Subject: Inspection cell for glue beads, twelve a year

Hello,

We build and service gluing lines for makers of electronic housings, and put our own machines into them. We need an automatic in-line 3D inspection cell that measures a glue bead in the groove of a cover before the housing is closed. It must give the bead's height and width, and find any break of 0.5 mm or longer. We place twelve lines a year, each with one cell.

The first cover is 140 x 140 x 14 mm; later ones go up to 150 x 150 x 80 mm. Allow 8 s a part. Covers travel on pallets, up to 5 kg loaded. Please design the pallet too. The cell brings its own stretch of belt conveyor, at most 2.6 m long, with belts 865 to 875 mm above the floor depending on the line. Allow for a measuring head of up to 2 kg, as we may change its make.

With screens and handles the cell may be 1,600 mm deep. With the conveyor and anything hung on its sides taken off, it must roll through a doorway 1,200 mm wide and 2,100 mm high. Our tail lift takes 400 kg. The halls are indoors, at 15 to 30 °C, with 230 V single phase and air at 6 bar. Rated power is 900 W.

Pallets must pass freely, but nobody may reach moving stages: safety distances to ISO 13857 and ISO 13855. The operator works at the front and must reach a stuck pallet there. The line engineer wants to see results without taking the operator's screen. We also keep about 10 kg of master parts and tools at the cell, to be reached while it runs.

Our own fitters look after it, so belts, air filter and sensors must be changeable with the cell in its line. We aim at 60,000 euros a cell, with little money tied up in tooling.

Regards

---

**What half a millimetre and eight seconds ask**

Height and width call for a 3D profile, so a plain camera is out. I take a bought laser line profiler: a 90 mm line of 1,280 points, 2,000 profiles a second. Points lie 90 / 1,280 = 0.07 mm apart. With a profile every 0.1 mm, a 0.5 mm break gets five profiles or seven points, whichever way the bead runs. That fixes the scan at 0.1 x 2,000 = 200 mm/s.

A 150 mm cover is wider than the line. Two passes 70 mm apart cover 160 mm with 20 mm of overlap. A line wide enough for one pass would save over 1.5 s, but spreads the same points over 160 mm, 0.125 mm apart. On paper the time allows two passes: each covers 220 mm in 1.1 s.

**Moving the sensor over a still part**

Scanning while the belt carries the part would save both stages, but needs two profilers side by side, and the pallet can slip on the belt. So the part stands still and the profiler moves on two crossed stages, 300 mm along the line and 200 mm across.

The part must not be measured where the belts leave it, either. A nest carrier floats in the pallet's window with 0.5 mm of play. A guided cylinder raises a plate with a round pin, a diamond pin and three hardened pads. The last 1.9 mm of its 25 mm stroke lifts the nest clear, so pins and pads alone locate it. A 40 mm bore at 6 bar gives about 750 N against 50 N of load.

Lift and scanning bridge stand on one 15.88 mm aluminium base plate, which keeps the frame's joints out of the path between sensor and part. The plate is 904 x 585 mm and weighs 23 kg. Steel would add 43 kg to a cell that must stay below 400.

**Two stages from one set of pieces**

Each stage has a 200 W servo, a 16 mm ball screw of 10 mm lead and size 15 preloaded guides. The motor gives 0.64 N m x 2π / 0.01 m x 0.9 = 362 N. The scan stage moves about 16 kg with the heaviest head; at 1.3 m/s² that takes 21 N plus friction. At 300 mm/s the screw turns at 1,800 rpm, and the motor is good for 3,000. The force margin is large, and both stages use the same motor.

The cross stage hangs forward of the bridge. At full reach I count it as 150 N at 150 mm, or 22.5 N m. Two scan rails 84 mm apart take this as roughly 270 N up and down. The cross base is itself the arm. Taken as 80 x 32 mm, with 50 N at 225 mm, it bends F a³ / 3 E I = 0.013 mm at full reach.

One flank of a milled groove sets each rail straight. Round and diamond dowels put the joints back in place after service. Bearing blocks, end blocks and motor housings are the same on both stages, so 24 of each are milled a year from 6061 bar. Castings would need patterns for those few, against the aim of little tooling.

The profiler's height is set by hand over 100 mm. An 80 mm cover's top, lifted, is at 965 mm, so the sensor's nose belongs at 1,115 mm; it reaches 1,130. When the clamping lever is eased, a spring brake still holds an estimated 44 N. A 2 kg head and its slide weigh 24 N.

**Side openings that pass pallets but not hands**

The openings must pass 80 mm parts, and a gap that high asks 850 mm to the danger (ISO 13857). On the left the scan slide comes within 170 mm of the cabinet's side, so a tunnel would stand out 680 mm. Only 630 mm of conveyor is there, and the queue would be shut in.

I use a light curtain in each opening instead, starting 3 mm above the conveyor's side guides. Every loaded nest breaks it, so four inductive sensors under the pallet's path mute each curtain for a passing pallet. One pair lies before the curtain and one behind it, 100 mm apart. The pallet is 160 mm long, so it covers both pairs for 60 mm. While a curtain is muted, the safety relay holds servo torque and laser off and the lift's valve shut.

**A conveyor that queues outside**

Two 25 mm belts run on polyethylene strips in extruded rails. A 90 W motor with a 30:1 worm gear turns one cross shaft with two 80 mm pulleys, at 205 mm/s. Eight loaded pallets held on running belts, with friction taken as 0.3 on the belt and 0.2 under it, drag 8 x 50 N x 0.5 = 200 N, or 8.4 N m at 42 mm; the gearbox gives 11. At its 20 N m peak, the shaft's keyed 18 mm stub, counted as 14.5 mm, sees 33 N/mm², or 100 with a notch factor of 3 for the keyway; C45 yields in shear above 170.

A pre-stop holds the queue 610 mm before the station, 35 mm short of the first muting sensor. Springs raise the stops and air lowers them, so lost air holds the pallets.

Polyethylene grows far more than aluminium. Each strip is screwed only at its middle, with 3 mm free at each end; 15 K of warmth takes about 2.4 mm.

**A cabinet with little tooling**

A welded frame needs a jig and machined seats. For twelve a year I bolt 45 mm slotted aluminium profile, sawn from ready-anodised bar. Panels are laser-cut sheet, folded where needed and powder coated. Both processes need only programs, which serves the price.

The cabinet is 1,000 x 1,300 x 1,850 mm. The conveyor runs near the front, behind a 5 mm polycarbonate guard that lifts out; at 2.5 kg with its locks and handles it needs no hinged frame. The touch screen sits above it, and a second screen swings on an arm at the right. Switchgear fills a closed room at the rear, which saves a separate cabinet.

The drawer below stays usable while the stages run, because the base plate and a sheet deck behind it close the bay from above. Its runners are rated for 35 kg.

**Leads that move, and power**

Two energy chains of 75 mm radius feed the cross stage and the profiler; that is 12.5 diameters of the 6 mm data cable. Outputs add up to 2 x 200 W for the servos, 90 W for the conveyor and 24 V x 9.1 A = 218 W, 708 W before losses.

**Building it and keeping it running**

The sides, posts and floor come first, then base plate and bridge. The conveyor is built on a bench and passed through the 300 mm side openings. Lift, stages, wired mounting plate, console, guard, doors and roof follow.

Belts come open and are spliced in place; jack screws then tension them. The air filter is behind a window door. The reader, lamps and part sensor unscrew and unplug from the front, and a panel with six screws opens the stages from the right.

**Check against the brief**

- Bead height, width and 0.5 mm breaks: to be tested; the sampling allows it.
- Covers to 150 x 150 x 80 mm: met for reach and height. Each cover size needs its own nest.
- 8 s a part: not shown yet. The moves take 7.3 s on paper, of which the pallet change takes 3.05 and the ramps of the two passes 0.3. The delays of valves, sensors and safety relay, and the drives' return from torque-off, must fit into the other 0.7 s and are still to be added up.
- 5 kg pallet, 2 kg head: met, with 750 N of lift against 50, 11 N m of drive against 8.4 and 44 N of brake against 24. Another make of head needs a height slide with its own holes, which isn't in the model yet.
- Conveyor to 2.6 m: met, 2.30 m at full take-up.
- Belt height 865 to 875 mm: met, 865 to 885. At the lowest setting the base rails are 110 mm above the floor; castors of that height would touch it beside the feet, and the cell could roll. Ours are 100 mm high and hang 10 mm clear, enough where the floor rises by less than that between the feet. For a move the feet screw up by 21 mm, which leaves 11 mm under them.
- Depth 1,600 mm: met, 1,422 from screen to door handles.
- Doorway: met, 1,060 mm over turned-out castors and 1,845 high when it stands on them.
- 400 kg: estimated at 300 kg, though a sum over the pieces comes nearer 340; to be weighed.
- 15 to 30 °C: to be tested. The strips have room for these 15 K but only 0.6 mm more, and the belts' friction warms them too: if by over 3 K, they must be cut shorter. The switch room's temperature is also open, until its losses are set against the fan's air.
- 230 V, 900 W, 6 bar: supplies met; power draw to be tested.
- ISO 13857 and 13855: to be tested. With an estimated 45 ms to lose torque, 100 mm is asked, and the slides stay about 115 mm from the curtains. But ISO 13855 counts until the slides stand, so the drives, which brake at a trip, must bring them to rest within 115 / 2,000 = 0.057 s of a broken beam; this time is to be measured.
- Front access, second view, 10 kg of storage: met. The line's middle is 230 mm behind the lift-out guard, the second screen has its own arm, and the drawer's runners carry 35 kg.
- Service in the line: met for air filter and sensors; to be tested for belts. They need a hot-splicing press, and a torn belt can't draw in the new one; how to thread it is still to be worked out. End guards screwed on from beyond the drive heads would then need room that a close neighbour doesn't leave, so ours are screwed from below and slide off sideways.
- 60,000 euros: not costed; this needs a priced parts list. Bolted profile, cut sheet and shared stage pieces serve it.
- Little tooling: not costed. Conveyor rails, wear strips and the guard's rebates are special extruded sections, which need dies unless a stock section fits. The aim is little tooling, not none, so these three dies must be priced before release.

Two trade-offs remain. The 24 V supply has only 0.9 A spare. With its end guard, the drive head ends 50 mm past its pulley's axis, and a 160 mm pallet tips if it must bridge over 80 mm. With the belts alone, the next conveyor's first roller axis would have to lie within 30 mm of our end, or a loaded pallet could fall there. So the end guards are of 1.9 mm stainless sheet, and their upper legs are slide pads 0.1 mm below the belts' top, with a ramp where the pallet comes on. They carry it to 46 mm past the pulley's axis. The roller's axis may then lie up to 50 mm from our end: when the pallet reaches it, its middle is 20 mm past the pulley's axis, and the belts still carry (46 - 20) / 46 = 57 % of the load. Whether pallets cross unaided is to be tested, and the buyer must tell us how near that roller lies.

The braking time, the cycle time, the switch room's heat, the costing and the price of the dies hold up release.

design.py (build123d, millimetres) builds the pieces and their assembly, and ends with product, the parts list, where each made piece names the folder of its shop programs. Its other words: bodies: what moves as one, the first standing still; joins: how the copies of a body hold; joints: a tree, each at 0 in the pose drawn; couples: gears, screws, belts and cables; followers: pushed along until they touch; cables: drawn only; order: each copy with the way it comes from, and how far; show: about six seconds of the product at work; carries: the load of its use; yearly: how many are made in a year; spec: the ratings, loads, sizes and flows of such a product; drives: what moves each axis; tools: tool points with their payload; unit: two parts of one bought reducer or screw. Part 1 of 6:

FILE: design.py
"""In-line 3D inspection cell: a laser profiler on two ball-screw stages scans the glue bead of a part that a twin-belt conveyor brings on a pallet."""

import math
from collections import defaultdict
from functools import cache

from build123d import *


X, Y, Z = Vector(1, 0, 0), Vector(0, 1, 0), Vector(0, 0, 1)
SIDES = (-1, 1)

# Sheet and plate gauges
FOIL, SHEET, HEAVY_SHEET, BRACKET_SHEET = 0.61, 1.9, 2.28, 4.76
PLATE, BED_PLATE = 9.53, 15.88
GLAZING = 5

# Slotted profile, slot 10, with M8 cores
P, STAND_P = 45, 40
SLOT, LIP, SLOT_ROOM, CORE_HALF, WEB, EDGE_R = 10, 6, 20, 7.5, 2, 3
CORE_BORE, CORE_THREAD, KEY_HOLE, CABLE_HOLE, CONNECTOR_HEAD = 6.8, 18, 7, 9.5, 19

# Cabinet
WIDTH, DEPTH, HEIGHT = 1000, 1300, 1850
SPAN, SIDE_X = WIDTH - 2 * P, (WIDTH - P) / 2
POST_Z, BASE_Z, DECK_Z, HEADER_Z, GUARD_TOP = 100, 110, 730, 1235, 1180
FLOOR_Z, SILL_TOP, CONSOLE_Z, TOP_Z = BASE_Z + 2 * P, DECK_Z + P, GUARD_TOP + 3 * P, HEIGHT - P
SIDE_FRONT, SIDE_REAR, MULLION_Y, JAMB_Y = 2 * P, DEPTH - 2 * P, 600, 390
BAY_MULLION_X = 55
FLOOR_RAIL_Y = (MULLION_Y + P / 2, 1160)
MOUNT_RAIL_Y, MOUNT_POST_X, STRAP = 970, 150, 45
PANEL_BITE, GASKET_BACK, GASKET_SQUEEZE = 13, 2, (0.8, 0.4)
PANEL_BEVEL = 11  # a panel's corners clear the heads of the connector screws
SERVICE_Y, SERVICE_Z, SERVICE_SCREW_Y = (55, MULLION_Y), (HEADER_Z + 10, HEIGHT - 10), (130, 345, 560)
CURTAIN, CURTAIN_FIELD, FIELD_Z = (412, 26, 14), 360, 880  # the field begins 3 over the conveyor's side guides, and ends behind the lintel
CURTAIN_Y, CURTAIN_Z = (SIDE_FRONT - P / 2, JAMB_Y + P / 2), FIELD_Z + CURTAIN_FIELD / 2
CURTAIN_HOLE = HEADER_Z + P / 2 - CURTAIN_Z
FILLER_GAP, FILLER_SCREW_Z = 1, (790, 835)
BOND_Y, BOND_STUD = {"Lower rear": 1150, "Upper rear": 1150, "Lower front": 545}, (4, 10)  # earth studs, half way up the panels that mains leads pass
ROOF_SCREWS = [(s * SIDE_X, y) for s in SIDES for y in (150, 650, 1150)] + [(x, y) for x in (-200, 200) for y in (P / 2, DEPTH - P / 2)]
ROOF_WASHER = 0.6  # toothed washers under the two rear screws cut through the paint, and earth the roof
GUSSET, GUSSET_WIDE, GUSSET_WALL, GUSSET_HOLE = 43, 38, 6, 26
FOOT_BLOCK, FOOT_PAD, STAND_PAD = 38, 90, 44
CASTOR_Y, CASTOR_HIGH, CASTOR_WHEEL, CASTOR_TRAIL, CASTOR_HOLE, CASTOR_PLATE = (300, 1120), 100, 75, 15, 60, 4  # the wheels hang clear of the floor while the cell stands on its feet

# Console, screens and guard
PANEL_HOLE, KEYWAY, KEYWAY_OVER = 22.3, 3.2, 24.1  # IEC 60947-5-1 D22, with the recess for a control's lug
VESA = 100  # VESA MIS-D 100, M4
CONSOLE_FLANGE, CONSOLE_SCREW_X = 38, (-330, -110, 110, 330)
SCREEN, SCREEN_Z, SCREEN_BODY, SCREEN_BACK, BEZEL = (505, 348), 1626, 38, 30, 15
SIDE_SCREEN, SIDE_SCREEN_X, SIDE_SCREEN_Z = (505, 330), 793, 1616
ARM_PIVOT, ARM_PLATE, ARM_HOLE, ARM_HEAD = 45, 6, 50, 34
SCREEN_SOCKET = (26, 80)  # pitch of the sockets, and how far below the screen's middle
ARM_REACH, ARM_CABLE_Z, ARM_ENTRY_Y = SIDE_SCREEN_X - WIDTH / 2 - ARM_PIVOT, SIDE_SCREEN_Z - SCREEN_SOCKET[1], 720
STOP_X, BUTTON_X, CONTROL_Z, KEY_AT = 366, 268, 1394, (363, 1729)
READER_HOLE, READER_WING = 90, 3
CONSOLE_EARTH, RING_Z, RING_SCREW = Vector(220, 0, 1700), 1480, 32
GUARD_Y, GUARD_GAP, GUARD_FOOT = P / 2 - SLOT / 2, 2, 15
HANDLE_X, HANDLE_Z, HANDLE_PITCH = 250, 1023, 70
GUARD_LOCK_X, GUARD_LOCK_Z = 388, 1155
LOCK_CAM, HINGE_HOLE, SWITCH_HOLE, TAG, TAG_HOLE = 3, 14, 15, (40, 18, 8), 13
GUARD_SWITCH_X, GUARD_SWITCH_REACH, DOOR_SWITCH_Z, DOOR_SWITCH_REACH = 300, 48, 120, 50
REBATE_RIB, REBATE_GAP, REBATE_PLAY = (3, 14), 0.5, 0.2  # the rib that backs the pane, how far behind it, and its foot's play in the slot
TOP_REBATE, SIDE_REBATE = SPAN - 2 * GUSSET - REBATE_PLAY, GUARD_TOP - GUSSET - SILL_TOP - REBATE_PLAY
GUARD_TAG_Z = GUARD_TOP + P / 2 - GUARD_SWITCH_REACH

# Lower bays
DRAWER_X, DRAWER_FRONT, DRAWER_Y, DRAWER_Z = -200, (504, 260), 92, 335
BIN, BIN_Z, RUNNER, RUNNER_Z, DRAWER_PULL = (464, 450, 225), 218, (12.7, 440, 45), 290, 320
RUNNER_HOLES, WALL_RUNNER_HOLES = (50, 390), (30, 360)
GRIP_X, GRIP_Z, GRIP_HOLES = 170, 415, (25, 105)
WALL_FOOT, PARTITION, RUNNER_WALL = 28, (740, 470), (450, 125)
WINDOW_X, WINDOW_Z, WINDOW_HINGE_Z = (95, SPAN / 2 - 2), (155, DECK_Z - P - 3), (220, 615)
WINDOW_SWING, WINDOW_LEAF, LEAF_HOLE, CATCH_AT, STRIKE, FINGER_AT = 160, 4, (20, 8), (440, 330), 4, (410, 380)
WINDOW_PIN = Vector(WINDOW_X[0] - 3, SIDE_FRONT - GLAZING - WINDOW_LEAF, 0)
SWITCH_PLATE, SWITCH_Y, SWITCH_AT, SWITCH_SCREW = (115, 170), 80, (395, 546), 55
SWITCH_EARTH = Vector(SPAN / 2, SIDE_FRONT + P / 2, SWITCH_AT[1] - 25)  # its head lies in the post's slot
AIR_PLATE_Y, AIR_UNIT_AT, AIR_DUCT_AT, VALVES_AT = 240, (270, 335), (292, 440), (315, 535)
AIR_DUCT, VALVES, AIR_PORT_AT = (160, 30, 25), (122, 96, 26), (130, 470)
AIR_UNIT_HOLES, VALVE_HOLES, VALVE_HOLES_AT, UNIT_FOOT = (64, 84), (32, 78), (-35, 0), 4  # the valves' screws lie clear of the main switch
AIR_EARTH, BOWL_HOLE = Vector(360, AIR_PLATE_Y, 260), 64
AIR_PORTS = {"Tube grommet": (AIR_PORT_AT, (90, 44)), "Mains grommet": (SWITCH_AT, (72, 28))}
FLOOR_SIZE, FLOOR_Y, FLOOR_EARTH, FLOOR_DUCT_AT = (SPAN - 2, 1159), 95, Vector(350, 1110, FLOOR_Z), (420, 590)
MAINS_AT, AIR_INLET_AT, LINE_AT, INLET_HOLE = (280, 1080), (280, 880), (180, 1080), 24

# Rear doors and mounting plate
DOOR_LAP, DOOR_FLANGE, DOOR_SEAL, SEAL_SQUEEZE = 11, 20, (6, 10), 2  # the doors lie on the frame, and their flanges' edges press into its seals
HINGE_Z, HINGE_LEAF, HINGE_FOOT, DOOR_LOCK_X, FAN_Z, FAN_CUTOUT, FAN_HOLE = 450, 6, 35, 58, 600, 125, 68
DOORWAY = (SPAN / 2 - P / 2, TOP_Z - FLOOR_Z)
DOOR, DOOR_Y = (DOORWAY[0] + 2 * DOOR_LAP, DOORWAY[1] + 2 * DOOR_LAP), DEPTH + DOOR_SEAL[0] - SEAL_SQUEEZE + DOOR_FLANGE
DOOR_X, DOOR_Z = (SPAN / 2 + P / 2) / 2, (TOP_Z + FLOOR_Z) / 2
HINGE_X, HINGE_Y, HINGE_SCREW_X = SIDE_X + 7, DEPTH + 16, SPAN / 2 - 10
DOOR_EARTH_X, DOOR_LOCK_Z, DOOR_HANDLE_X = SPAN / 2 - P, 450, 110  # locks and hinges lie where the seal bows a door least
MOUNT_WIDE, MOUNT_TOP, MOUNT_FLANGE, MOUNT_FOAM = SPAN - 4, HEIGHT - 5, 30, (32, 22)
MOUNT_Y, MOUNT_SCREW_X, MOUNT_SCREW_Z = MOUNT_RAIL_Y + P / 2 + SHEET, 280, (935, 1270, 1650)
ROW_Z, DRIVE_ROW_Z, DUCT_Z, FLOOR_ENTRY_Z = (1560, 1000), 1270, (1700, 1420, 1120, 880, 440), 250
DIN_RAIL, DUCT, DUCT_PITCH, ROW_SCREW_X = (640, 35, 7.5), (620, 40, 60), 20, (-300, 0, 300)  # IEC 60715 top-hat rail
RISER, RISER_X, RISER_Z, RISER_SCREWS = 1510, 342, 980, (-660, 0, 660)
ENTRY, ENTRY_FRAME, ENTRY_HOLE, ENTRY_X = (54, 40), (66, 76, 8), 31, 415
SIDE_DUCT_END, TOP_DUCT, DECK_DUCT = 900, 760, 200
SERVO_DRIVE_X, INVERTER_X, DRIVE_HOLE, EARTH_AT, EARTH_HOLE, SECOND_CONTACTOR_X = (200, 100), -20, 80, (300, 800), 20, 40
COMPUTER_AT, COMPUTER, COMPUTER_HOLES = (-120, 610), (290, 220, 110), (316, 160)
FRAME_EARTH = Vector(SPAN / 2, 1110, DECK_Z + P / 2)

# Conveyor
LINE_Y, GAUGE, LINE_Z = 250, 225, 865
RAIL_X, RAIL_HIGH, RAIL_LIP, RAIL_SLOT_Z, RAIL_PORTS = (-1070, 1000), 85, 8, 37.5, (22, 73)
RAIL_LONG, RAIL_MIDDLE = RAIL_X[1] - RAIL_X[0], sum(RAIL_X) / 2
SPACER_X, FINGER_GUARD, CABLE_NOTCH = (-850, -450, 450, 850), (176, 84, 30), (24, 14)
BELT_WIDE, BELT, STRIP, STRIP_RIB, GUIDE_HIGH = 25, 2, 3, 1, 17
DOVETAIL, STRIP_GAP, STRIP_SINK = (8, 11, 3), 3, 0.3  # a wear strip is screwed at its middle, and has room to grow with 15 K of warmth
HEAD_HIGH, HEAD_WALL, WALL_RELIEF, FORK, FORK_R = 88, 10, 3, 29, 7.5
RETURN_HEAD, RETURN_BEVEL, IDLER_OUT, END_TIE_OUT, RETURN_FLOOR = 53, 16, 34, 33, 47
TAKE_UP = 7  # of 30: the belts are spliced with the return heads home; this stretches them 0.3 %, and the whole range 1.3 %
RETURN_X = RAIL_X[0] - TAKE_UP
TENSION_PLATE, TAKE_UP_SCREWS, HEAD_SCREW_OUT, JACK_LUG, JACK_OUT, JACK = (160, 50), (45, 80), 7, 40, 25, 70
DRIVE_HEAD, DRIVE_BEVEL, PULLEY_OUT, SNUB_OUT, LUG, SHAFT_SLOT = 148, 2, 100, 37, (52, 13), 36
NIP_LEGS, NIP_SCREW, SHAFT_HOLE = (43, 29), ((P + FORK) / 4, 24), 28  # a nip guard's screws lie so far from the head's middle, and in from its end
PULLEY, ROLLER, WHEEL_WIDE, HUB, HUB_NOSE = 80, 34, 27, 33, (25, 1)
CROWN, CROWN_TAPER = 0.3, 8  # each rim falls so much, over this width, to both its edges
PULLEY_Z, IDLER_Z, SNUB_Z = HEAD_HIGH - PULLEY / 2, HEAD_HIGH - ROLLER / 2, HEAD_HIGH - 1.5 * ROLLER - BELT
BELT_WINDOW, BELT_WINDOW_Z = (FORK, 12), HEAD_HIGH - ROLLER + 1
BOX, BOX_HOLES, GEARBOX_HOLES = (96, HEAD_HIGH, 40), (76, 60), (44, 56)
SHAFT, SHAFT_MIDDLE, SHAFT_STUB, GEARBOX_WIDE, WORM_OFFSET = 20, 25.4, 18, 80, 35
TORQUE_BUSH, GEARBOX_GAP = (16, 10, 16), 2  # outside, sleeve, length
END_WASHER, END_SCREW, HOLLOW_SHAFT_IN = (28, 3), (6, 16), 0.5
KEY, KEY_SEAT, KEY_TOP = (6, 22), 3.5, 12.8  # DIN 6885 A 6 x 6 x 22
MOTOR_D, MOTOR_BOTTOM = 124, 505
STAND_X, LEG, STAND_TIE_Z, STAND_PLATE, TIE_THREAD = 1085, 720, 115, 90, 24
STAND_STEM, FOOT_THREAD = 60, 42  # a stand rises and is levelled with the cabinet

# Station
STATION_X, BED_Z = -35, DECK_Z + BED_PLATE
BED, BED_Y, BED_SCREW_X, BED_PORT = (SPAN - 6, MULLION_Y + P - 60), 60, (-420, -250, 250, 420), (250, 205, 70, 18)  # the port passes the air tubes, but no hand
REAR_DECK, REAR_DECK_FLANGE, REAR_DECK_SCREW_X, REAR_DECK_SLOT = (SPAN - 2, 340), 35, (-380, 0, 380), 9  # its slots take up the mount rail's place
BED_EARTH, RAIL_EARTH = Vector(400, 555, BED_Z), Vector(400, LINE_Y + (GAUGE + P) / 2, SILL_TOP + RAIL_SLOT_Z)
BRACKET, BRACKET_TOP, BRACKET_SCREW, BRACKET_HOLE = (280, 45), 880, 100, 31
PALLET, PALLET_BEVEL, NEST, PART, NEST_SCREWS = (160, 250, 12), 12, (156, 156, 12), (140, 140, 14), (76, 84)
NEST_DEEP, NEST_PLAY, CARRIER, PIN_PITCH, PADS = 6, 0.5, (100, 110, 10), 90, [(-30, -36), (30, -36), (0, 28)]
STOP_PITCH = 610  # the queue waits outside, before the light curtain and its muting sensors
STOP_STROKE, STOP_BODY, STOP_HOLE, STOP_PIN, STOP_PORT, STOP_OUT = 8, (40, 34), 12, 12, 12, 10
STOP_Y, GROOVE, GROOVE_WALL = STOP_OUT - (GAUGE - P) / 2, (16, 8), 20  # under the pallet
PALLET_SENSOR, SENSOR_OUT, SENSOR_GAP, SENSOR_NOTCH = 36, 25, 1.5, 40
QUEUE_LEAD, STATION_LEAD, OUTFEED_X = 52, 62, 720  # a sensor lies so far past the middle of the pallet that is held over it
QUEUE_X = STATION_X - STOP_PITCH + QUEUE_LEAD
PALLET_SENSORS = ((QUEUE_X - PALLET[0], -1), (QUEUE_X, -1), (STATION_X + STATION_LEAD, 1), (OUTFEED_X, -1))  # x and rail: queue, pre-stop, station, outfeed
MUTING_X = [RAIL_MIDDLE + spacer + x for spacer in SPACER_X[1:3] for x in (-35, 65)]  # a pair of sensors before and behind each curtain, closer than a pallet is long
MUTING_TRACK = 25  # to each side of the line's middle, where pallet and nest carrier show metal from end to end
MUTING_SENSOR, MUTING_HOLDER, MUTING_SOCKET = (20, 32, 8), (24, 12, 8), 8  # the holder's width, foot and arm; a socket's length
MUTING_BOX, MUTING_BOX_X, MUTING_BOX_HOLE, MUTING_PORTS = (130, 30, 18), 255, 56, range(-40, 41, 16)  # on the rear rail's back
LIFT_STROKE, LIFT_BODY, LIFT_HIGH, LIFT_HOLES, YOKE_HOLE, LIFT_PLATE, PAD_HIGH = 25, (120, 64, 62), 80, (100, 48), 25, (90, 124, 12), 6
BRIDGE_X, BRIDGE_Y, COLUMN = 357.5, 485, 380
BRIDGE_TOP, SHIELD_Y = BED_Z + COLUMN + P, BRIDGE_Y - P - SHEET
SHIELD_Z, SHIELD_SCREW_Z = (765, 1165), (900, 1105)
CODE_READER_AT, LAMP_AT, PART_SENSOR_AT = (-375, 1025), (-320, 1078), (-94, 944)
MUTING_LAMP, MUTING_LAMP_AT, MUTING_LAMP_HOLE, MUTING_DOME = (80, 24), (240, 1110), 32, (22, 30)  # one for each opening

# Ball-screw stages: along the travel, across it, and up from the face that carries the rail
SCAN_STROKE, CROSS_STROKE, LEAD, OVERRUN = 300, 200, 10, 10  # buffer to buffer; a limit switch trips OVERRUN before each
STAGE_WIDE, STAGE_SEAT, AXIS_Z, STAGE_HIGH = 80, 1, 45, 77
SCAN_BASE, SCAN_RAILS, SCAN_HOLES = (140, 20), (-42, 42), (112, 84)  # wide and deep; where its rails lie; the screws on its carriage
CROSS_BASE, CROSS_RAILS, CROSS_HOLES = (STAGE_WIDE, 32), (0,), (112, 60)
GUIDE, GUIDE_PITCH, GUIDE_BLOCK, GUIDE_HOLES = 15, 60, (61, 47, 24), (30, 38)  # ISO 12090 size 15, flange blocks
RAIL_SHOULDER, BLOCK_SHOULDER, GUIDE_ROOM = 2, 3, 0.3  # a rail or block lies against one shoulder, and has room at the other
DOWEL, DIAMOND_LAND, DIAMOND_PLAY = (6, 16), 1, 0.02  # ISO 2338 m6 in H7; the second pin of a pair has a diamond head
DOWEL_COLLAR, COLLAR_RECESS = (9, 2), (10, 2.2)  # the diamond dowel's collar is shut in between the two pieces
CARRIAGE, CARRIAGE_TOP, BUFFER, BUFFER_D, BUFFER_AT = 124, 70, 24, 16, (31, 32)
BALL_SCREW, NUT, NUT_FLANGE, NUT_CIRCLE = 16, (28, 57), (48, 40, 10), 38  # DIN 69051 form B
BEARING_BLOCK, END_BLOCK, MOTOR_HOUSING, HOUSING_WIDE, BLOCK_SCREW = 24, 16, 68, 64, 17
SERVO, SERVO_LONG, SERVO_PILOT, SERVO_CIRCLE, SERVO_SHAFT = 60, 105, 50, 70, (14, 30)  # 60 mm servo flange
COVER_WIDE, COVER_CHANNEL, COVER_Z, COVER_HOLE = 24, 27, 67, 8
SCAN_FIXINGS, CROSS_FIXINGS, CROSS_DOWELS, LIMIT_HOLE, LIMIT_Z = (-180, -95, 95, 180), (100, 155), [(112, 32), (178, -32)], 8, -6
HEAD_OFFSET, CROSS_Y, ADAPTER, HEAD_PLATE = 80, 330, 14, 10
SCAN_X, SCAN_Z = STATION_X - HEAD_OFFSET, BRIDGE_TOP + SCAN_BASE[1]
ADAPTER_Z = SCAN_Z + CARRIAGE_TOP
CROSS_Z = ADAPTER_Z + ADAPTER + CROSS_BASE[1]
HEAD_Z = CROSS_Z + CARRIAGE_TOP
SLIDE, SLIDE_Z, HEIGHT_RANGE, HEIGHT_GUIDE, CHANNEL_DEEP, GUIDE_SCREW, GUIDE_DOWEL = (50, 12, 255), 1105, (-20, 80), (70, 32, 100), 6, 13, 27
PROFILER_THICK, PROFILER_NOSE, PROFILER_HOLES, PROFILER_DOWELS, PROFILER_PLUGS = 44, 55, [(-15, 12), (15, 12), (0, 58)], [(0, 12), (15, 58)], (35, 55, 75, 95)
SLIDE_Y = LINE_Y + PROFILER_THICK / 2
CLAMP_Z, BRAKE_Z, BRAKE_SHOULDER, LEVER_ANGLE = HEAD_Z - 85, HEAD_Z - 55, 25, 60
CHAIN_END, CHAIN_INSIDE, CHAIN_HOLE, CHAIN_R, CHAIN_POST, TRAY_WIDE = (30, 68, 16), 50, 29.5, 75, 40, 76  # the radius is 12.5 diameters of the data cable
SCAN_CHAIN_Y, SCAN_CHAIN_X, SCAN_TRAY_X, SCAN_TRAY_Z = 604, SCAN_X + 30, (-290, 385), ADAPTER_Z - CHAIN_END[2] - 2 * CHAIN_R - SHEET
CROSS_CHAIN_X, CROSS_CHAIN_Y, HEAD_CHAIN_Y, CROSS_TRAY = SCAN_X + 88, 555, 370, (-20, 145)
WING_X, WING_Y, WING_WINDOW, WING_WINDOW_AT = SCAN_X + 185, 535, (24, 36), (SCAN_X + 158, 592)
TRAY_EARTH, SHELF, SHELF_Y, SHELF_SCREWS = Vector(360, 545, SCAN_TRAY_Z), (67, 60), (535, 980), (18, 48)

COARSE = {3: 0.5, 4: 0.7, 5: 0.8, 6: 1, 8: 1.25, 12: 1.75}
CLEARANCE = {3: 3.4, 4: 4.5, 5: 5.5, 6: 6.6, 8: 9}
COUNTERBORE = {4: (8, 4.5), 5: (9.5, 5.5), 6: (11, 6.5), 8: (14.5, 8.5)}
CLINCH = 5.4  # hole of an M4 self-clinching nut
EDGE_BREAK = 0.3  # of cut edges that a hand meets
LEAD_IN, PRESS, BEARING_SEAT = 0.5, 0.02, 0.01  # chamfer of a fit; interference of an N7 bore, and of a k5 seat

EXTRUSION, ALUMINIUM, SHEET_ALUMINIUM, GALVANISED = "aluminium 6063-T6", "aluminium 6061-T6", "aluminium 5052-H32", "galvanised steel DX51D"
SILVER, RAIL_SILVER, GREY_METAL, BLACK_METAL = (f"{colour} anodised aluminium" for colour in ("#e2e2de", "#dfe1f5", "#8e8e90", "#202022"))
TEAL, ROOF_GREY, CONSOLE_GREY, DRAWER_GREY, MATT_BLACK = "#3b626c paint", "#8d8d8a paint", "#6c6f6b paint", "#777975 paint", "#161718 paint"
BLACK, DARK, GREY, WHITE, RED, YELLOW = "black plastic", "#3c3d3e plastic", "#8b8d8b plastic", "#e6e6e2 plastic", "#b8281e plastic", "#d9a520 plastic"

pieces = {}  # what each piece is made of, or bought as
makers = {}  # the function of each made piece
holes = []  # hole table of the piece that was built last
threads = []  # its threads


def made(name, material, finish, **more):
    """Enters a piece that the shop makes."""
    pieces[name] = {"folder": name.lower().replace(" ", "_"), "material": material, "finish": finish, **more}
    return lambda make: makers.setdefault(name, cache(make))


def bought(name, sold_as, finish, grams, **more):
    """Enters a bought piece, with the threads that its function draws."""
    pieces[name] = {"bought": sold_as, "finish": finish, "grams": grams, **more}

    def enter(make):
        def build():
            threads.clear()
            shape = make()
            if threads:
                pieces[name]["threads"] = list(threads)
            return shape

        return cache(build)

    return enter


# Features


def at(point=(0, 0, 0), z=Z, x=None):
    """The place at a point, with its Z and X axes along the given directions."""
    return Plane(Vector(point), x_dir=x or (Y if abs(z.X) > 0.9 else X), z_dir=z).location


def corners(size, z=0, centre=(0, 0)):
    return [Vector(centre[0] + i * size[0] / 2, centre[1] + j * size[1] / 2, z) for i in SIDES for j in SIDES]


def block(x, y, z, mode=Mode.ADD):
    """A box between limits; a single number is a size about the middle."""
    limits = [v if isinstance(v, tuple) else (-v / 2, v / 2) for v in (x, y, z)]
    with Locations(tuple((a + b) / 2 for a, b in limits)):
        Box(*(abs(b - a) for a, b in limits), mode=mode)


def barrel(d, start, way, length, mode=Mode.ADD):
    with Locations(at(start, way)):
        Cylinder(d / 2, length, align=(Align.CENTER, Align.CENTER, Align.MIN), mode=mode)


def cone(d0, d1, start, way, length, mode=Mode.ADD):
    with Locations(at(start, way)):
        Cone(d0 / 2, d1 / 2, length, align=(Align.CENTER, Align.CENTER, Align.MIN), mode=mode)


def outline(points, radius=0):
    with BuildSketch() as sketch:
        with BuildLine():
            Polyline(*points, close=True)
        make_face()
        if radius:
            fillet(sketch.vertices(), radius)
    return sketch.sketch


def rounded(size, radius, centre=(0, 0)):
    with BuildSketch() as sketch:
        with Locations(centre):
            RectangleRounded(size[0], size[1], radius)
    return sketch.sketch


def oblong(length, width, centre=(0, 0), angle=0):
    with BuildSketch() as sketch:
        with Locations(centre):
            SlotOverall(length, width, rotation=angle)
    return sketch.sketch


def bevelled(size, bevel):
    x, y = size[0] / 2, size[1] / 2
    right = [(x - bevel, -y), (x, bevel - y), (x, y - bevel), (x - bevel, y)]
    return outline(right + [(-u, v) for u, v in reversed(right)])


def hexagon(across_flats):
    with BuildSketch() as sketch:
        RegularPolygon(across_flats / 2, 6, major_radius=False)
    return sketch.sketch


def prism(sketch, start, end, plane=Plane.XY, mode=Mode.ADD):
    """Extrudes a sketch between two levels along its plane's normal."""
    extrude(plane.offset(start) * sketch, end - start, dir=plane.z_dir, mode=mode)


def turned(points, mode=Mode.ADD):
    """Revolves (diameter, z) points about Z."""
    revolve(Plane.XZ * outline([(d / 2, z) for d, z in points]), Axis.Z, mode=mode)


def break_rims(part):
    """Breaks the outline of a prism's lowest and highest face."""
    faces = part.faces().sort_by(Axis.Z)
    chamfer([edge for face in (faces[0], faces[-1]) for edge in face.outer_wire().edges()], EDGE_BREAK)


def drill(points, way, d, depth, counterbore=None, countersink=None, fit=False):
    """Holes from the points along way; a fit is reamed or bored, and has a lead-in."""
    for point in points:
        barrel(d, point, way, depth, Mode.SUBTRACT)
        if counterbore:
            barrel(counterbore[0], point, way, counterbore[1], Mode.SUBTRACT)
        if mouth := d + 2 * LEAD_IN if fit else countersink:
            cone(mouth, d, Vector(point) + way * (counterbore[1] if counterbore else 0), way, (mouth - d) / 2, Mode.SUBTRACT)
        holes.append({"at": Vector(point), "along": way, "d": d, "depth": depth, "counterbore": counterbore, "countersink": mouth, "fit": fit})


def dowel_holes(points, way, through=0, recess=None):
    """Reamed through so much, or blind for half a dowel and drilled deeper."""
    d, depth = DOWEL[0], through or DOWEL[1] / 2 + 1
    drill(points, way, d, depth, counterbore=recess, fit=True)
    for point in [] if through else points:
        barrel(d - 0.2, point, way, depth + 2, Mode.SUBTRACT)


def dowel_seats(points, way, through=0):
    """In the piece that a pair is pressed into: a hole for the round dowel, and one with a recess for the diamond dowel."""
    first, second = points
    dowel_holes([first], way, through)
    dowel_holes([second], way, through, COLLAR_RECESS)


def tap(points, way, d, depth, blind=True, pitch=None):
    """Tapped holes; a blind one is drilled three pitches deeper."""
    pitch = pitch or COARSE[d]
    core = round(d - pitch + 0.01, 1)
    for point in points:
        barrel(d, point, way, depth, Mode.SUBTRACT)
        if blind:
            barrel(core, point, way, depth + 3 * pitch, Mode.SUBTRACT)
        holes.append({"at": Vector(point), "along": way, "d": core, "depth": depth + 3 * pitch * blind, "tap": d, "pitch": pitch, "tap_depth": depth, "blind": blind})
        threads.append({"male": False, "d": d, "pitch": pitch, "from": list(Vector(point)), "to": list(Vector(point) + way * depth)})


def stud(d, start, way, length, pitch=None):
    barrel(d, start, way, length)
    threads.append({"male": True, "d": d, "pitch": pitch or COARSE[d], "from": list(Vector(start)), "to": list(Vector(start) + way * length)})


def flange(start, end, out, up, high, t):
    """A square bend of inside radius t, and its leg. It begins at the edge start to end of the sheet's outer face."""
    edge = Vector(end) - Vector(start)
    with BuildSketch() as section:
        with Locations((0, 2 * t)):
            Circle(2 * t)
            Circle(t, mode=Mode.SUBTRACT)
        Rectangle(2 * t, 2 * t, align=(Align.MIN, Align.MIN), mode=Mode.INTERSECT)
        with Locations((t, 2 * t)):
            Rectangle(t, high - 2 * t, align=(Align.MIN, Align.MIN))
    extrude(Plane(start, x_dir=out, z_dir=out.cross(up)) * section.sketch, edge.length, dir=edge.normalized())


def tray(size, high, t):
    """A sheet with four walls that rise from its outer face at z = 0."""
    x, y = size[0] / 2 - 2 * t, size[1] / 2 - 2 * t
    block(2 * x, 2 * y, (0, t))
    for s in SIDES:
        flange((s * x, -y, 0), (s * x, y, 0), X * s, Z, high, t)
        flange((-x, s * y, 0), (x, s * y, 0), Y * s, Z, high, t)


# Slotted profiles: sections about Z, cut to length from z = 0

CUT_LIST = {  # length, cells, slot pitch
    **dict.fromkeys(("Front post", "Rear post"), (HEIGHT - POST_Z, 2, P)),
    "Side base rail": (SIDE_REAR - SIDE_FRONT, 2, P),
    "Side top rail": (SIDE_REAR - SIDE_FRONT, 1, P),
    **dict.fromkeys(("Rear mullion", "Left mullion", "Right mullion"), (TOP_Z - FLOOR_Z, 1, P)),
    "Waist rail": (SIDE_REAR - MULLION_Y - P, 1, P),
    **dict.fromkeys(("Sill", "Lintel"), (MULLION_Y - SIDE_FRONT, 1, P)),
    "Jamb": (HEADER_Z - SILL_TOP, 1, P),
    "Bay post": (DECK_Z - FLOOR_Z, 1, P),
    "Bay mullion": (DECK_Z - P - FLOOR_Z, 1, P),
    **dict.fromkeys(("Bay base rail", "Front beam", "Rear base rail"), (SPAN, 2, P)),
    **dict.fromkeys(("Bay top rail", "Cross rail", "Mount rail", "Front top rail", "Rear top rail"), (SPAN, 1, P)),
    "Mount post": (TOP_Z - SILL_TOP, 1, P),
    "Rail spacer": (GAUGE - P, 1, STAND_P),
    "End tie": (GAUGE - P - 2 * BRACKET_SHEET, 1, STAND_P),
    "Stand leg": (LEG, 1, STAND_P),
    "Stand tie": (GAUGE - STAND_P, 1, STAND_P),
    "Bridge column": (COLUMN, 2, P),
    "Bridge beam": (2 * BRIDGE_X + P, 2, P),
}


def slot_section(half):
    """A slot 10 in the face that lies at y = half."""
    knee = min(SLOT_ROOM / 2 + 0.7 * WEB, half - LIP - 1)
    right = [(SLOT / 2, half + 1), (SLOT / 2, half - LIP), (SLOT_ROOM / 2, half - LIP), (SLOT_ROOM / 2, knee), (CORE_HALF - 0.7 * WEB, CORE_HALF)]
    return outline(right + [(-x, y) for x, y in reversed(right)])


def cores(cells):
    return [(0, P * (k - (cells - 1) / 2)) for k in range(cells)]


@cache
def profile_section(pitch, cells):
    """One cell, or two along Y."""
    half, reach = pitch / 2, pitch * (cells - 1) / 2
    hollow = half - WEB - SLOT_ROOM / 2 - WEB
    with BuildSketch() as section:
        RectangleRounded(pitch, pitch * cells, EDGE_R)
        with Locations(*(Location((x, y, 0), s * 90) for x, y in cores(cells) for s in SIDES), Location((0, reach, 0)), Location((0, -reach, 0), 180)):
            add(slot_section(half), mode=Mode.SUBTRACT)
        with GridLocations(pitch - 2 * WEB - hollow, pitch * cells - 2 * WEB - hollow, 2, 2):
            RectangleRounded(hollow, hollow, 1, mode=Mode.SUBTRACT)
        with Locations(*cores(cells)):
            Circle(CORE_BORE / 2, mode=Mode.SUBTRACT)
        if cells == 2:
            waist, neck = half - SLOT_ROOM / 2 - WEB, CORE_HALF - 0.7 * WEB
            right = [(neck, half - CORE_HALF), (neck + half - CORE_HALF - waist, waist), (half - WEB, waist)]
            right += [(x, -y) for x, y in reversed(right)]
            add(outline(right + [(-x, y) for x, y in reversed(right)]), mode=Mode.SUBTRACT)
    return section.sketch


def profile(name, across=(), through=(), tapped=(0, 1), cable_holes=(), thread=CORE_THREAD, brushed=False):
    """A cut length with tapped cores. Key holes reach the screws of the members that butt against it: across (along X) at (y, z), through (along Y) at z."""
    length, cells, pitch = CUT_LIST[name]
    with BuildPart() as part:
        extrude(profile_section(pitch, cells), length)
        if brushed:
            break_rims(part)
        drill([(-pitch / 2, y, z) for y, z in across], X, KEY_HOLE, pitch)
        drill([(-pitch / 2, 0, z) for z in cable_holes], X, CABLE_HOLE, pitch)
        for side in SIDES[:cells]:
            drill([(0, side * pitch * cells / 2, z) for z in through], Y * -side, KEY_HOLE, pitch)
        for end in tapped:
            tap([(x, y, end * length) for x, y in cores(cells)], Z * (1 - 2 * end), 8, thread, blind=False)
    return part.part


def slots(bottom, count, origin):
    """Where the slots lie of a member that begins at bottom."""
    return [bottom + P * (k + 0.5) - origin for k in range(count)]


@made("Front post", EXTRUSION, SILVER)
def make_front_post():
    front = slots(SILL_TOP - 2 * P, 2, POST_Z) + slots(GUARD_TOP, 3, POST_Z) + slots(TOP_Z, 1, POST_Z)
    side = slots(BASE_Z, 2, POST_Z) + slots(DECK_Z, 1, POST_Z) + slots(HEADER_Z, 1, POST_Z) + slots(TOP_Z, 1, POST_Z)
    return profile("Front post", across=[(-P / 2, z) for z in front], through=side, tapped=(0,))


@made("Rear post", EXTRUSION, SILVER)
def make_rear_post():
    rear = slots(BASE_Z, 2, POST_Z) + slots(TOP_Z, 1, POST_Z)
    return profile("Rear post", across=[(-P / 2, z) for z in rear], through=rear + slots(DECK_Z, 1, POST_Z), tapped=(0,))


@made("Side base rail", EXTRUSION, SILVER)
def make_side_base_rail():
    across = [(y, P / 2) for _, y in cores(2)] + [(-P / 2, y - SIDE_FRONT) for y in FLOOR_RAIL_Y]
    return profile("Side base rail", across=across, through=[P / 2] + slots(MULLION_Y, 1, SIDE_FRONT), brushed=True)


@made("Side top rail", EXTRUSION, SILVER)
def make_side_top_rail():
    return profile("Side top rail", across=[(0, MOUNT_RAIL_Y - SIDE_FRONT)], through=slots(MULLION_Y, 1, SIDE_FRONT))


def side_mullion(name, cable_holes):
    across = [(0, z) for z in slots(DECK_Z - P, 1, FLOOR_Z)]
    return profile(name, across=across, through=slots(DECK_Z, 1, FLOOR_Z) + slots(HEADER_Z, 1, FLOOR_Z), cable_holes=cable_holes)


@made("Left mullion", EXTRUSION, SILVER)
def make_left_mullion():
    return side_mullion("Left mullion", [])


@made("Right mullion", EXTRUSION, SILVER)
def make_right_mullion():
    return side_mullion("Right mullion", [ARM_CABLE_Z - FLOOR_Z])


@made("Rear mullion", EXTRUSION, SILVER)
def make_rear_mullion():
    return profile("Rear mullion")


@made("Waist rail", EXTRUSION, SILVER)
def make_waist_rail():
    return profile("Waist rail", across=[(0, MOUNT_RAIL_Y - MULLION_Y - P)], tapped=(1,))


@made("Rail strap", GALVANISED, "zinc steel")
def make_rail_strap():
    """It ties the waist rail to the mullion, where the sill leaves no way for a key.."""
    with BuildPart() as part:
        prism(oblong(STRAP * math.sqrt(2) + 24, 24, (STRAP / 2, STRAP / 2), 45), 0, SHEET)
        drill([(0, 0), (STRAP, STRAP)], Z, CLEARANCE[8], SHEET)
    return part.part


@made("Sill", EXTRUSION, SILVER)
def make_sill():
    return profile("Sill", through=[P / 2] + slots(JAMB_Y, 1, SIDE_FRONT))


@made("Lintel", EXTRUSION, SILVER)
def make_lintel():
    return profile("Lintel", through=slots(JAMB_Y, 1, SIDE_FRONT))


@made("Jamb", EXTRUSION, SILVER)
def make_jamb():
    return profile("Jamb")


@made("Bay post", EXTRUSION, SILVER)
def make_bay_post():
    return profile("Bay post", across=[(0, DECK_Z - FLOOR_Z - P / 2)])


@made("Bay mullion", EXTRUSION, SILVER)
def make_bay_mullion():
    return profile("Bay mullion")


@made("Bay base rail", EXTRUSION, SILVER)
def make_bay_base_rail():
    return profile("Bay base rail", through=slots(BAY_MULLION_X, 1, -SPAN / 2))


@made("Bay top rail", EXTRUSION, SILVER)
def make_bay_top_rail():
    return profile("Bay top rail", through=slots(BAY_MULLION_X, 1, -SPAN / 2))


@made("Cross rail", EXTRUSION, SILVER)
def make_cross_rail():
    return profile("Cross rail")


@made("Mount rail", EXTRUSION, SILVER)
def make_mount_rail():
    return profile("Mount rail", through=[SPAN / 2 + s * MOUNT_POST_X for s in SIDES])


@made("Mount post", EXTRUSION, SILVER)
def make_mount_post():
    return profile("Mount post")


@made("Front beam", EXTRUSION, SILVER)
def make_front_beam():
    return profile("Front beam", brushed=True)


@made("Front top rail", EXTRUSION, SILVER)
def make_front_top_rail():
    return profile("Front top rail", cable_holes=[SPAN / 2])


@made("Rear base rail", EXTRUSION, SILVER)
def make_rear_base_rail():
    return profile("Rear base rail", through=[SPAN / 2], brushed=True)


@made("Rear top rail", EXTRUSION, SILVER)
def make_rear_top_rail():
    return profile("Rear top rail", through=[SPAN / 2])


@bought("Connector screw", "connector screw M8 x 20 for slot 10, class 10.9, head 19 with ribs that cut through the anodising", "zinc steel", 13)
def make_connector_screw():
    _, high, key = BUTTON_HEAD[8]
    with BuildPart() as part:
        turned([(0, 0), (CONNECTOR_HEAD, 0), (CONNECTOR_HEAD, 2), (11, high), (0, high)])
        stud(8, (0, 0, 0), -Z, 20)
        prism(hexagon(key), 0.4 * high, high, mode=Mode.SUBTRACT)
    return part.part


@bought("Grommet", "rubber sleeve grommet 6.4 x 9.6, 45 long", "black rubber", 2, material="rubber EPDM")
def make_grommet():
    with BuildPart() as part:
        turned([(6.4, 0), (8.6, 0), (CABLE_HOLE + 0.1, 2), (CABLE_HOLE + 0.1, P), (6.4, P)])
    return part.part


@made("Foot block", ALUMINIUM, SILVER, threads=[{"male": False, "d": 12, "pitch": COARSE[12], "from": [0, 0, 0], "to": [0, 0, FOOT_BLOCK]}])
def make_foot_block():
    with BuildPart() as part:
        prism(rounded((P, 2 * P), EDGE_R), 0, FOOT_BLOCK)
        tap([(0, 0, 0)], Z, 12, FOOT_BLOCK, blind=False)
        drill(cores(2), Z, CLEARANCE[8], FOOT_BLOCK, counterbore=COUNTERBORE[8])
    return part.part


FOOT = "levelling foot M12, pad 90"


@bought("Foot pad", FOOT, DARK, 130)
def make_foot_pad():
    with BuildPart() as part:
        turned([(0, 0), (FOOT_PAD, 0), (FOOT_PAD, 9), (FOOT_PAD - 10, 14), (32, 21), (0, 21)])
    return part.part


@bought("Foot stem", FOOT, "zinc steel", 85)
def make_foot_stem():
    with BuildPart() as part:
        prism(hexagon(17), 21, 30)
        stud(12, (0, 0, 30), Z, 64)
    return part.part


CASTOR = "swivel castor 75, 100 high, 150 kg, two-hole plate"


@bought("Castor fork", CASTOR, "#77777a paint", 380)
def make_castor_fork():
    top, hub = CASTOR_HIGH - CASTOR_PLATE, CASTOR_WHEEL / 2
    with BuildPart() as part:
        prism(rounded((P - 1, 2 * CASTOR_HOLE + 22), 8), top, CASTOR_HIGH)
        barrel(P - 1, (0, 0, top), -Z, 16)
        prism(outline([(24, top - 14), (-36, top - 14), (-CASTOR_TRAIL - 13, hub - 11), (-CASTOR_TRAIL + 13, hub - 11)], 6), -18, 18, Plane.YZ)
        block(29, 120, (0, CASTOR_WHEEL + 3), Mode.SUBTRACT)
        barrel(10, (-21, -CASTOR_TRAIL, hub), X, 42)
        drill([(0, s * CASTOR_HOLE, CASTOR_HIGH) for s in SIDES], -Z, CLEARANCE[8], CASTOR_PLATE)
    return part.part


@bought("Castor wheel", CASTOR, GREY, 140)
def make_castor_wheel():
    with BuildPart() as part:
        barrel(CASTOR_WHEEL, (-14, -CASTOR_TRAIL, CASTOR_WHEEL / 2), X, 28)
        fillet(part.edges().filter_by(GeomType.CIRCLE), 5)
        drill([(-14, -CASTOR_TRAIL, CASTOR_WHEEL / 2)], X, 10, 28)
    return part.part


@bought("Gusset", "die-cast gusset 43 x 43 for slot 10", "#e4e4e0 paint", 60)
def make_gusset():
    """Its legs lie along X and Z."""
    with BuildPart() as part:
        prism(outline([(0, 0), (GUSSET, 0), (GUSSET, GUSSET_WALL), (GUSSET_WALL, GUSSET), (0, GUSSET)]), -GUSSET_WIDE / 2, GUSSET_WIDE / 2, Plane.XZ)
        block((GUSSET_WALL, GUSSET), GUSSET_WIDE - 8, (GUSSET_WALL, GUSSET), Mode.SUBTRACT)
        drill([(GUSSET_HOLE, 0, 0)], Z, CLEARANCE[8], GUSSET_WALL)
        drill([(0, 0, GUSSET_HOLE)], X, CLEARANCE[8], GUSSET_WALL)
    return part.part


# Side panels, each with the opening that it closes: (front, rear, bottom, top)

OPENINGS = {
    "Lower rear": (MULLION_Y + P, SIDE_REAR, FLOOR_Z, DECK_Z),
    "Upper rear": (MULLION_Y + P, SIDE_REAR, SILL_TOP, TOP_Z),
    "Lower front": (SIDE_FRONT + P, MULLION_Y, FLOOR_Z, DECK_Z),
    "Narrow": (JAMB_Y + P, MULLION_Y, SILL_TOP, HEADER_Z),
    "Upper front": (SIDE_FRONT, MULLION_Y, HEADER_Z + P, TOP_Z),
}


def opening(name, more):
    front, rear, bottom, top = OPENINGS[name]
    return rear - front + 2 * more, top - bottom + 2 * more


def side_panel(name):
    with BuildPart() as part:
        prism(bevelled(opening(name, PANEL_BITE), PANEL_BEVEL), 0, SHEET)
        if name in BOND_Y:
            drill([(BOND_Y[name] - sum(OPENINGS[name][:2]) / 2, 0)], Z, BOND_STUD[0], SHEET)
    return part.part


def bond(name, side):
    """A panel's earth stud on its inner face, and the terminal in the nearest slot behind it."""
    _, rear, bottom, top = OPENINGS[name]
    return Vector(side * (SIDE_X - SHEET / 2), BOND_Y[name], (bottom + top) / 2), Vector(side * SPAN / 2, rear + P / 2, (bottom + top) / 2)


def gasket(name):
    """The U strip round a panel's edge. It fills the slot, and the panel spreads its groove."""
    lips, back = GASKET_SQUEEZE
    with BuildPart() as part:
        prism(bevelled(opening(name, PANEL_BITE + GASKET_BACK), PANEL_BEVEL + 1), (SHEET - SLOT) / 2, (SHEET + SLOT) / 2)
        prism(bevelled(opening(name, PANEL_BITE - back), PANEL_BEVEL - back), lips, SHEET - lips, mode=Mode.SUBTRACT)
        block(*opening(name, 0), 2 * SLOT, Mode.SUBTRACT)
    return part.part


def gasket_strip(name):
    length = 2 * sum(opening(name, PANEL_BITE))
    return bought(f"{name} gasket", f"panel gasket strip for slot 10, {length:.0f} long", "#55595a plastic", round(length * 0.05), material="rubber EPDM")


@made("Lower rear panel", SHEET_ALUMINIUM, TEAL)
def make_lower_rear_panel():
    return side_panel("Lower rear")


@made("Upper rear panel", SHEET_ALUMINIUM, TEAL)
def make_upper_rear_panel():
    return side_panel("Upper rear")


@made("Lower front panel", SHEET_ALUMINIUM, TEAL)
def make_lower_front_panel():
    return side_panel("Lower front")


@made("Narrow panel", SHEET_ALUMINIUM, TEAL)
def make_narrow_panel():
    return side_panel("Narrow")


@made("Upper front panel", SHEET_ALUMINIUM, TEAL)
def make_upper_front_panel():
    return side_panel("Upper front")


def entry_cutout(x, y):
    """The opening for a split cable entry, and the holes of its two nuts."""
    prism(rounded(ENTRY, 3, (x, y)), 0, SHEET, mode=Mode.SUBTRACT)
    drill([(x, y + s * ENTRY_HOLE) for s in SIDES], Z, CLINCH, SHEET)


@made("Entry panel", SHEET_ALUMINIUM, TEAL)
def make_entry_panel():
    """The upper rear panel of the right side, which the side screen's video plug passes.."""
    front, rear, bottom, top = OPENINGS["Upper rear"]
    with BuildPart() as part:
        add(side_panel("Upper rear"))
        entry_cutout(ARM_ENTRY_Y - (front + rear) / 2, ARM_CABLE_Z - (bottom + top) / 2)
    return part.part


SERVICE_SCREWS = [(y, z + P / 2) for y in SERVICE_SCREW_Y for z in (HEADER_Z, TOP_Z)]

@made("Service panel", SHEET_ALUMINIUM, TEAL)
def make_service_panel():
    """It is screwed over the right side's upper front opening, beside the servos, screws and chains. X is to the rear and Y up.."""
    (front, rear), (bottom, top) = SERVICE_Y, SERVICE_Z
    with BuildPart() as part:
        prism(outline([(front, bottom), (rear, bottom), (rear, top), (front, top)], EDGE_R), 0, SHEET)
        break_rims(part)
        drill(SERVICE_SCREWS, Z, CLEARANCE[5], SHEET)
    return part.part


@gasket_strip("Lower rear")
def make_lower_rear_gasket():
    return gasket("Lower rear")


@gasket_strip("Upper rear")
def make_upper_rear_gasket():
    return gasket("Upper rear")


@gasket_strip("Lower front")
def make_lower_front_gasket():
    return gasket("Lower front")


@gasket_strip("Narrow")
def make_narrow_gasket():
    return gasket("Narrow")


@gasket_strip("Upper front")
def make_upper_front_gasket():
    return gasket("Upper front")


@made("Roof", SHEET_ALUMINIUM, ROOF_GREY)
def make_roof():
    with BuildPart() as part:
        prism(rounded((WIDTH, DEPTH), EDGE_R, (0, DEPTH / 2)), 0, SHEET)
        break_rims(part)
        drill(ROOF_SCREWS, Z, CLEARANCE[5], SHEET)
    return part.part


# Standard fasteners and bearings

BUTTON_HEAD = {3: (5.7, 1.65, 2), 4: (7.6, 2.2, 2.5), 5: (9.5, 2.75, 3), 6: (10.5, 3.3, 4), 8: (14, 4.4, 5)}
CAP_HEAD = {3: (5.5, 2.5), 4: (7, 3), 5: (8.5, 4), 6: (10, 5), 8: (13, 6)}
SCREW_STANDARDS = {"Button": "ISO7380", "Cap": "ISO4762", "Countersunk": "ISO10642"}
NUTS = {4: (7, 3.2), 5: (8, 4.7), 6: (10, 5.2), 8: (13, 6.8), 12: (18, 10.8)}


def shank(d, length):
    return [(0, -length), (d - COARSE[d], -length), (d, COARSE[d] / 2 - length)]


@cache
def make_button_screw(d, length):
    across, high, key = BUTTON_HEAD[d]
    with BuildPart() as part:
        with BuildSketch(Plane.XZ):
            with BuildLine():
                Polyline((across / 5, high), (0, high), *((w / 2, z) for w, z in shank(d, length)), (d / 2, 0), (across / 2, 0), (across / 2, 0.15 * high))
                ThreePointArc((across / 2, 0.15 * high), (0.37 * across, 0.68 * high), (across / 5, high))
            make_face()
        revolve(axis=Axis.Z)
        prism(hexagon(key), 0.4 * high, high, mode=Mode.SUBTRACT)
    return part.part


@cache
def make_cap_screw(d, length):
    across, key = CAP_HEAD[d]
    with BuildPart() as part:
        turned(shank(d, length) + [(d, 0), (across, 0), (across, 0.9 * d), (across - 0.2 * d, d), (0, d)])
        prism(hexagon(key), 0.45 * d, d, mode=Mode.SUBTRACT)
    return part.part


@cache
def make_countersunk_screw(d, length):
    with BuildPart() as part:
        turned(shank(d, length) + [(d, -0.62 * d), (2.24 * d, 0), (0, 0)])
        prism(hexagon(BUTTON_HEAD[d][2]), -0.45 * d, 0, mode=Mode.SUBTRACT)
    return part.part


@cache
def make_nut(d):
    with BuildPart() as part:
        prism(hexagon(NUTS[d][0]), 0, NUTS[d][1])
        barrel(d, (0, 0, 0), Z, NUTS[d][1], Mode.SUBTRACT)
    return part.part


pieces["Clinch nut"] = {"bought": "CLINCH M4", "finish": "zinc steel"}
pieces["Clinch stud"] = {"bought": f"STUD M{BOND_STUD[0]}x{BOND_STUD[1]}", "finish": "zinc steel"}
pieces["Lock nut M6"] = {"bought": "ISO7040 M6", "finish": "zinc steel"}
pieces["Washer M6"] = {"bought": "ISO7089 M6", "finish": "zinc steel"}
pieces["Washer M8"] = {"bought": "ISO7089 M8", "finish": "zinc steel"}
pieces["Jack screw"] = {"bought": f"ISO4017 M8x{JACK}", "finish": "zinc steel"}
pieces["Dowel"] = {"bought": f"ISO2338 {DOWEL[0]}x{DOWEL[1]}", "finish": "steel"}


@cache
def make_clinch_nut():
    with BuildPart() as part:
        turned([(4, -0.9), (CLINCH, -0.9), (CLINCH, 0), (7.9, 0), (7.9, 2), (4, 2)])
    return part.part


@cache
def make_clinch_stud():
    """Its head is pressed flush into the sheet's outer face, at z = 0."""
    d, length = BOND_STUD
    with BuildPart() as part:
        turned([(across, -z) for across, z in shank(d, length)] + [(d, 0), (0, 0)])
    return part.part


@cache
def make_lock_nut_m6():
    with BuildPart() as part:
        add(make_nut(6))
        turned([(6, NUTS[6][1]), (9.4, NUTS[6][1]), (8, 7), (6, 7)])
    return part.part


@cache
def make_washer_m6():
    return ring(6.4, 12, WASHER[6])


@cache
def make_washer_m8():
    return ring(8.4, 16, WASHER[8])


@cache
def make_jack_screw():
    with BuildPart() as part:
        turned(shank(8, JACK) + [(8, 0), (0, 0)])
        prism(hexagon(NUTS[8][0]), 0, 5.3)
    return part.part


@cache
def make_dowel():
    with BuildPart() as part:
        barrel(DOWEL[0] + BEARING_SEAT, (0, 0, 0), Z, DOWEL[1])
        chamfer(part.edges().filter_by(GeomType.CIRCLE), 0.6)
    return part.part


@bought("Diamond dowel", "shouldered diamond locating pin, shank 6 m6 x 6, collar 9 x 2, head 6 f7 x 8, hardened", "steel", 3.5)
def make_diamond_dowel():
    """Its collar seats on z = 0. Its head bears only on two lands across X, and so takes about 0.06 either way in the distance to the round dowel along X.."""
    (d, length), (collar, neck), half = DOWEL, DOWEL_COLLAR, DIAMOND_LAND / 2
    shank_d, foot, head, top = d + BEARING_SEAT, neck - length / 2, d - DIAMOND_PLAY, neck + length / 2
    with BuildPart() as part:
        turned([(0, foot), (shank_d - 2 * LEAD_IN, foot), (shank_d, foot + LEAD_IN), (shank_d, 0), (collar, 0), (collar, neck), (head, neck), (head, top - LEAD_IN), (head - 2 * LEAD_IN, top), (0, top)])
        for s in SIDES:
            prism(outline([(s * half, -d / 2), (s * 0.4 * d, 0), (s * half, d / 2), (s * d, d / 2), (s * d, -d / 2)]), neck, top, mode=Mode.SUBTRACT)
    return part.part


def hammer_nut(d):
    """Locked across a slot that runs along X, under the face at z = 0."""
    neck = SLOT - 0.4
    with BuildPart() as part:
        turned([(0, -2.5), (neck, -2.5), (neck, -LIP), (SLOT_ROOM - 1, -LIP), (SLOT_ROOM - 1, -LIP - 2), (SLOT_ROOM - 7, -LIP - 5), (0, -LIP - 5)])
        block(neck + 0.1, SLOT_ROOM, 4 * LIP, Mode.INTERSECT)
        tap([(0, 0, -2.5)], -Z, d, LIP + 2.5, blind=False)
    return part.part


@bought("Hammer nut M5", "hammer nut M5 for slot 10, with ribs that cut through the anodising", "zinc steel", 6)
def make_hammer_nut_m5():
    return hammer_nut(5)


@bought("Hammer nut M6", "hammer nut M6 for slot 10, with ribs that cut through the anodising", "zinc steel", 5)
def make_hammer_nut_m6():
    return hammer_nut(6)


@bought("Hammer nut M8", "hammer nut M8 for slot 10, with ribs that cut through the anodising", "zinc steel", 4)
def make_hammer_nut_m8():
    return hammer_nut(8)


BEARINGS = {"6000": (10, 15.1, 26, 8), "6001": (12, 17.1, 28, 8), "2204": (20, 28.5, 47, 18), "7001": (12, 17.1, 28, 8)}  # bore, inner ring, outside, width
BEARING_KINDS = {"2204": "sealed self-aligning ball bearing 2204, 20 x 47 x 18, 1.5 degrees", "7001": "angular contact ball bearing 7001, 12 x 28 x 8, universally matched for light preload"}


def ring(bore, outside, width):
    with BuildPart() as part:
        barrel(outside, (0, 0, 0), Z, width)
        barrel(bore, (0, 0, 0), Z, width, Mode.SUBTRACT)
    return part.part


WASHER = {4: 0.5, 5: 2, 6: 1.6, 8: 1.6}  # thickness


def toothed_washer(bore, outside, thick):
    with BuildPart() as part:
        add(ring(bore, outside, thick))
        with PolarLocations(outside / 2, 10):
            Box(1.6, 0.6, 2, mode=Mode.SUBTRACT)
    return part.part


@bought("Toothed washer", "toothed lock washer DIN 6798 A 4.3", "zinc steel", 0.1)
def make_toothed_washer():
    return toothed_washer(4.3, 8, WASHER[4])


@bought("Toothed washer M5", "toothed lock washer DIN 6798 A 5.3", "zinc steel", 0.2)
def make_toothed_washer_m5():
    return toothed_washer(5.3, 10, ROOF_WASHER)


@bought("Thick washer M5", "thick washer DIN 7349 5.3 x 15 x 2", "zinc steel", 2.4)
def make_thick_washer_m5():
    return ring(5.3, 15, WASHER[5])


@bought("Earth terminal", "earthing terminal for slot 10, with claws that cut through the anodising, 6 mm2", "brass", 14)
def make_earth_terminal():
    with BuildPart() as part:
        block((-8, 20), 14, (0, 3))
        block((8, 20), 14, (3, 12))
        drill([(0, 0)], Z, CLEARANCE[5], 3)
    return part.part


@cache
def make_inner_ring(number):
    bore, inner, _, width = BEARINGS[number]
    return ring(bore, inner, width)


@cache
def make_outer_ring(number):
    _, inner, outside, width = BEARINGS[number]
    return ring(inner + 0.1, outside, width)


# Console, screens and guard

CONSOLE = (SPAN - 2, TOP_Z - CONSOLE_Z)
CONSOLE_MIDDLE = (TOP_Z + CONSOLE_Z) / 2
CONTROLS = [(s * x, CONTROL_Z) for x in (STOP_X, BUTTON_X) for s in SIDES] + [KEY_AT]


def control_holes(points):
    """The keyed cut-outs of 22 mm controls, with the recess towards -Y."""
    drill(points, Z, PANEL_HOLE, HEAVY_SHEET)
    for x, y in points:
        block((x - KEYWAY / 2, x + KEYWAY / 2), (y + PANEL_HOLE / 2 - KEYWAY_OVER, y), (0, HEAVY_SHEET), Mode.SUBTRACT)


@made("Console", SHEET_ALUMINIUM, CONSOLE_GREY)
def make_console():
    """Z points into the cabinet and Y down."""
    with BuildPart() as part:
        tray(CONSOLE, CONSOLE_FLANGE, HEAVY_SHEET)
        control_holes([(x, CONSOLE_MIDDLE - z) for x, z in CONTROLS])
        drill(corners((VESA, VESA), 0, (0, CONSOLE_MIDDLE - SCREEN_Z)) + [(CONSOLE_EARTH.X, CONSOLE_MIDDLE - CONSOLE_EARTH.Z)], Z, CLEARANCE[4], HEAVY_SHEET)
        prism(oblong(90, 30, (0, CONSOLE_MIDDLE - SCREEN_Z + SCREEN_SOCKET[1])), 0, HEAVY_SHEET, mode=Mode.SUBTRACT)
        for s in SIDES:
            drill([(x, s * CONSOLE[1] / 2, P / 2) for x in CONSOLE_SCREW_X], Y * -s, CLEARANCE[5], HEAVY_SHEET)
    return part.part


def monitor(size):
    """Its VESA face is at z = 0, and it looks along Z."""
    front = SCREEN_BACK + SCREEN_BODY
    with BuildPart() as part:
        prism(rounded((size[0] - 120, size[1] - 90), 15), 0, SCREEN_BACK)
        prism(rounded(size, 6), SCREEN_BACK, front)
        chamfer(part.edges().group_by(Axis.Z)[-1], 2)
        block(size[0] - 2 * BEZEL, size[1] - 2.6 * BEZEL, (front - 4, front), Mode.SUBTRACT)
        tap(corners((VESA, VESA)), Z, 4, 10)
        with Locations(*((k * SCREEN_SOCKET[0], -SCREEN_SOCKET[1]) for k in (-1, 0, 1))):
            Box(18, 12, 8, mode=Mode.SUBTRACT)
    return part.part


def monitor_glass(size):
    front = SCREEN_BACK + SCREEN_BODY
    with BuildPart() as part:
        block(size[0] - 2 * BEZEL, size[1] - 2.6 * BEZEL, (front - 4, front - 1))
    return part.part


MONITOR, SIDE_MONITOR = "touch monitor 22 inch with USB, 24 V 30 W, VESA 100", "monitor 22 inch, 24 V 25 W, VESA 100"


@bought("Monitor", MONITOR, "#7b7d79 plastic", 4600)
def make_monitor():
    return monitor(SCREEN)


@bought("Monitor glass", MONITOR, "#93b0ab paint", 1000)
def make_monitor_glass():
    return monitor_glass(SCREEN)


@bought("Side monitor", SIDE_MONITOR, "#7b7d79 plastic", 3000)
def make_side_monitor():
    return monitor(SIDE_SCREEN)


@bought("Side monitor glass", SIDE_MONITOR, "#93b0ab paint", 900)
def make_side_monitor_glass():
    return monitor_glass(SIDE_SCREEN)


ARM = "monitor arm with two friction torque hinges, 250 reach, 8 kg, VESA 100"


@bought("Arm bracket", ARM, GREY_METAL, 300)
def make_arm_bracket():
    """Its back is at x = 0."""
    with BuildPart() as part:
        prism(rounded((P - 3, 2 * ARM_HOLE + 24), 6), 0, ARM_PLATE, Plane.YZ)
        prism(oblong(ARM_PIVOT + 14, 32, ((ARM_PIVOT + 18) / 2, 0)), -32, 32)
        block((ARM_PLATE + 8, 2 * ARM_PIVOT), P, 40, Mode.SUBTRACT)
        barrel(12, (ARM_PIVOT, 0, -32), Z, 64)
        drill([(0, 0, s * ARM_HOLE) for s in SIDES], X, CLEARANCE[8], ARM_PLATE)
    return part.part
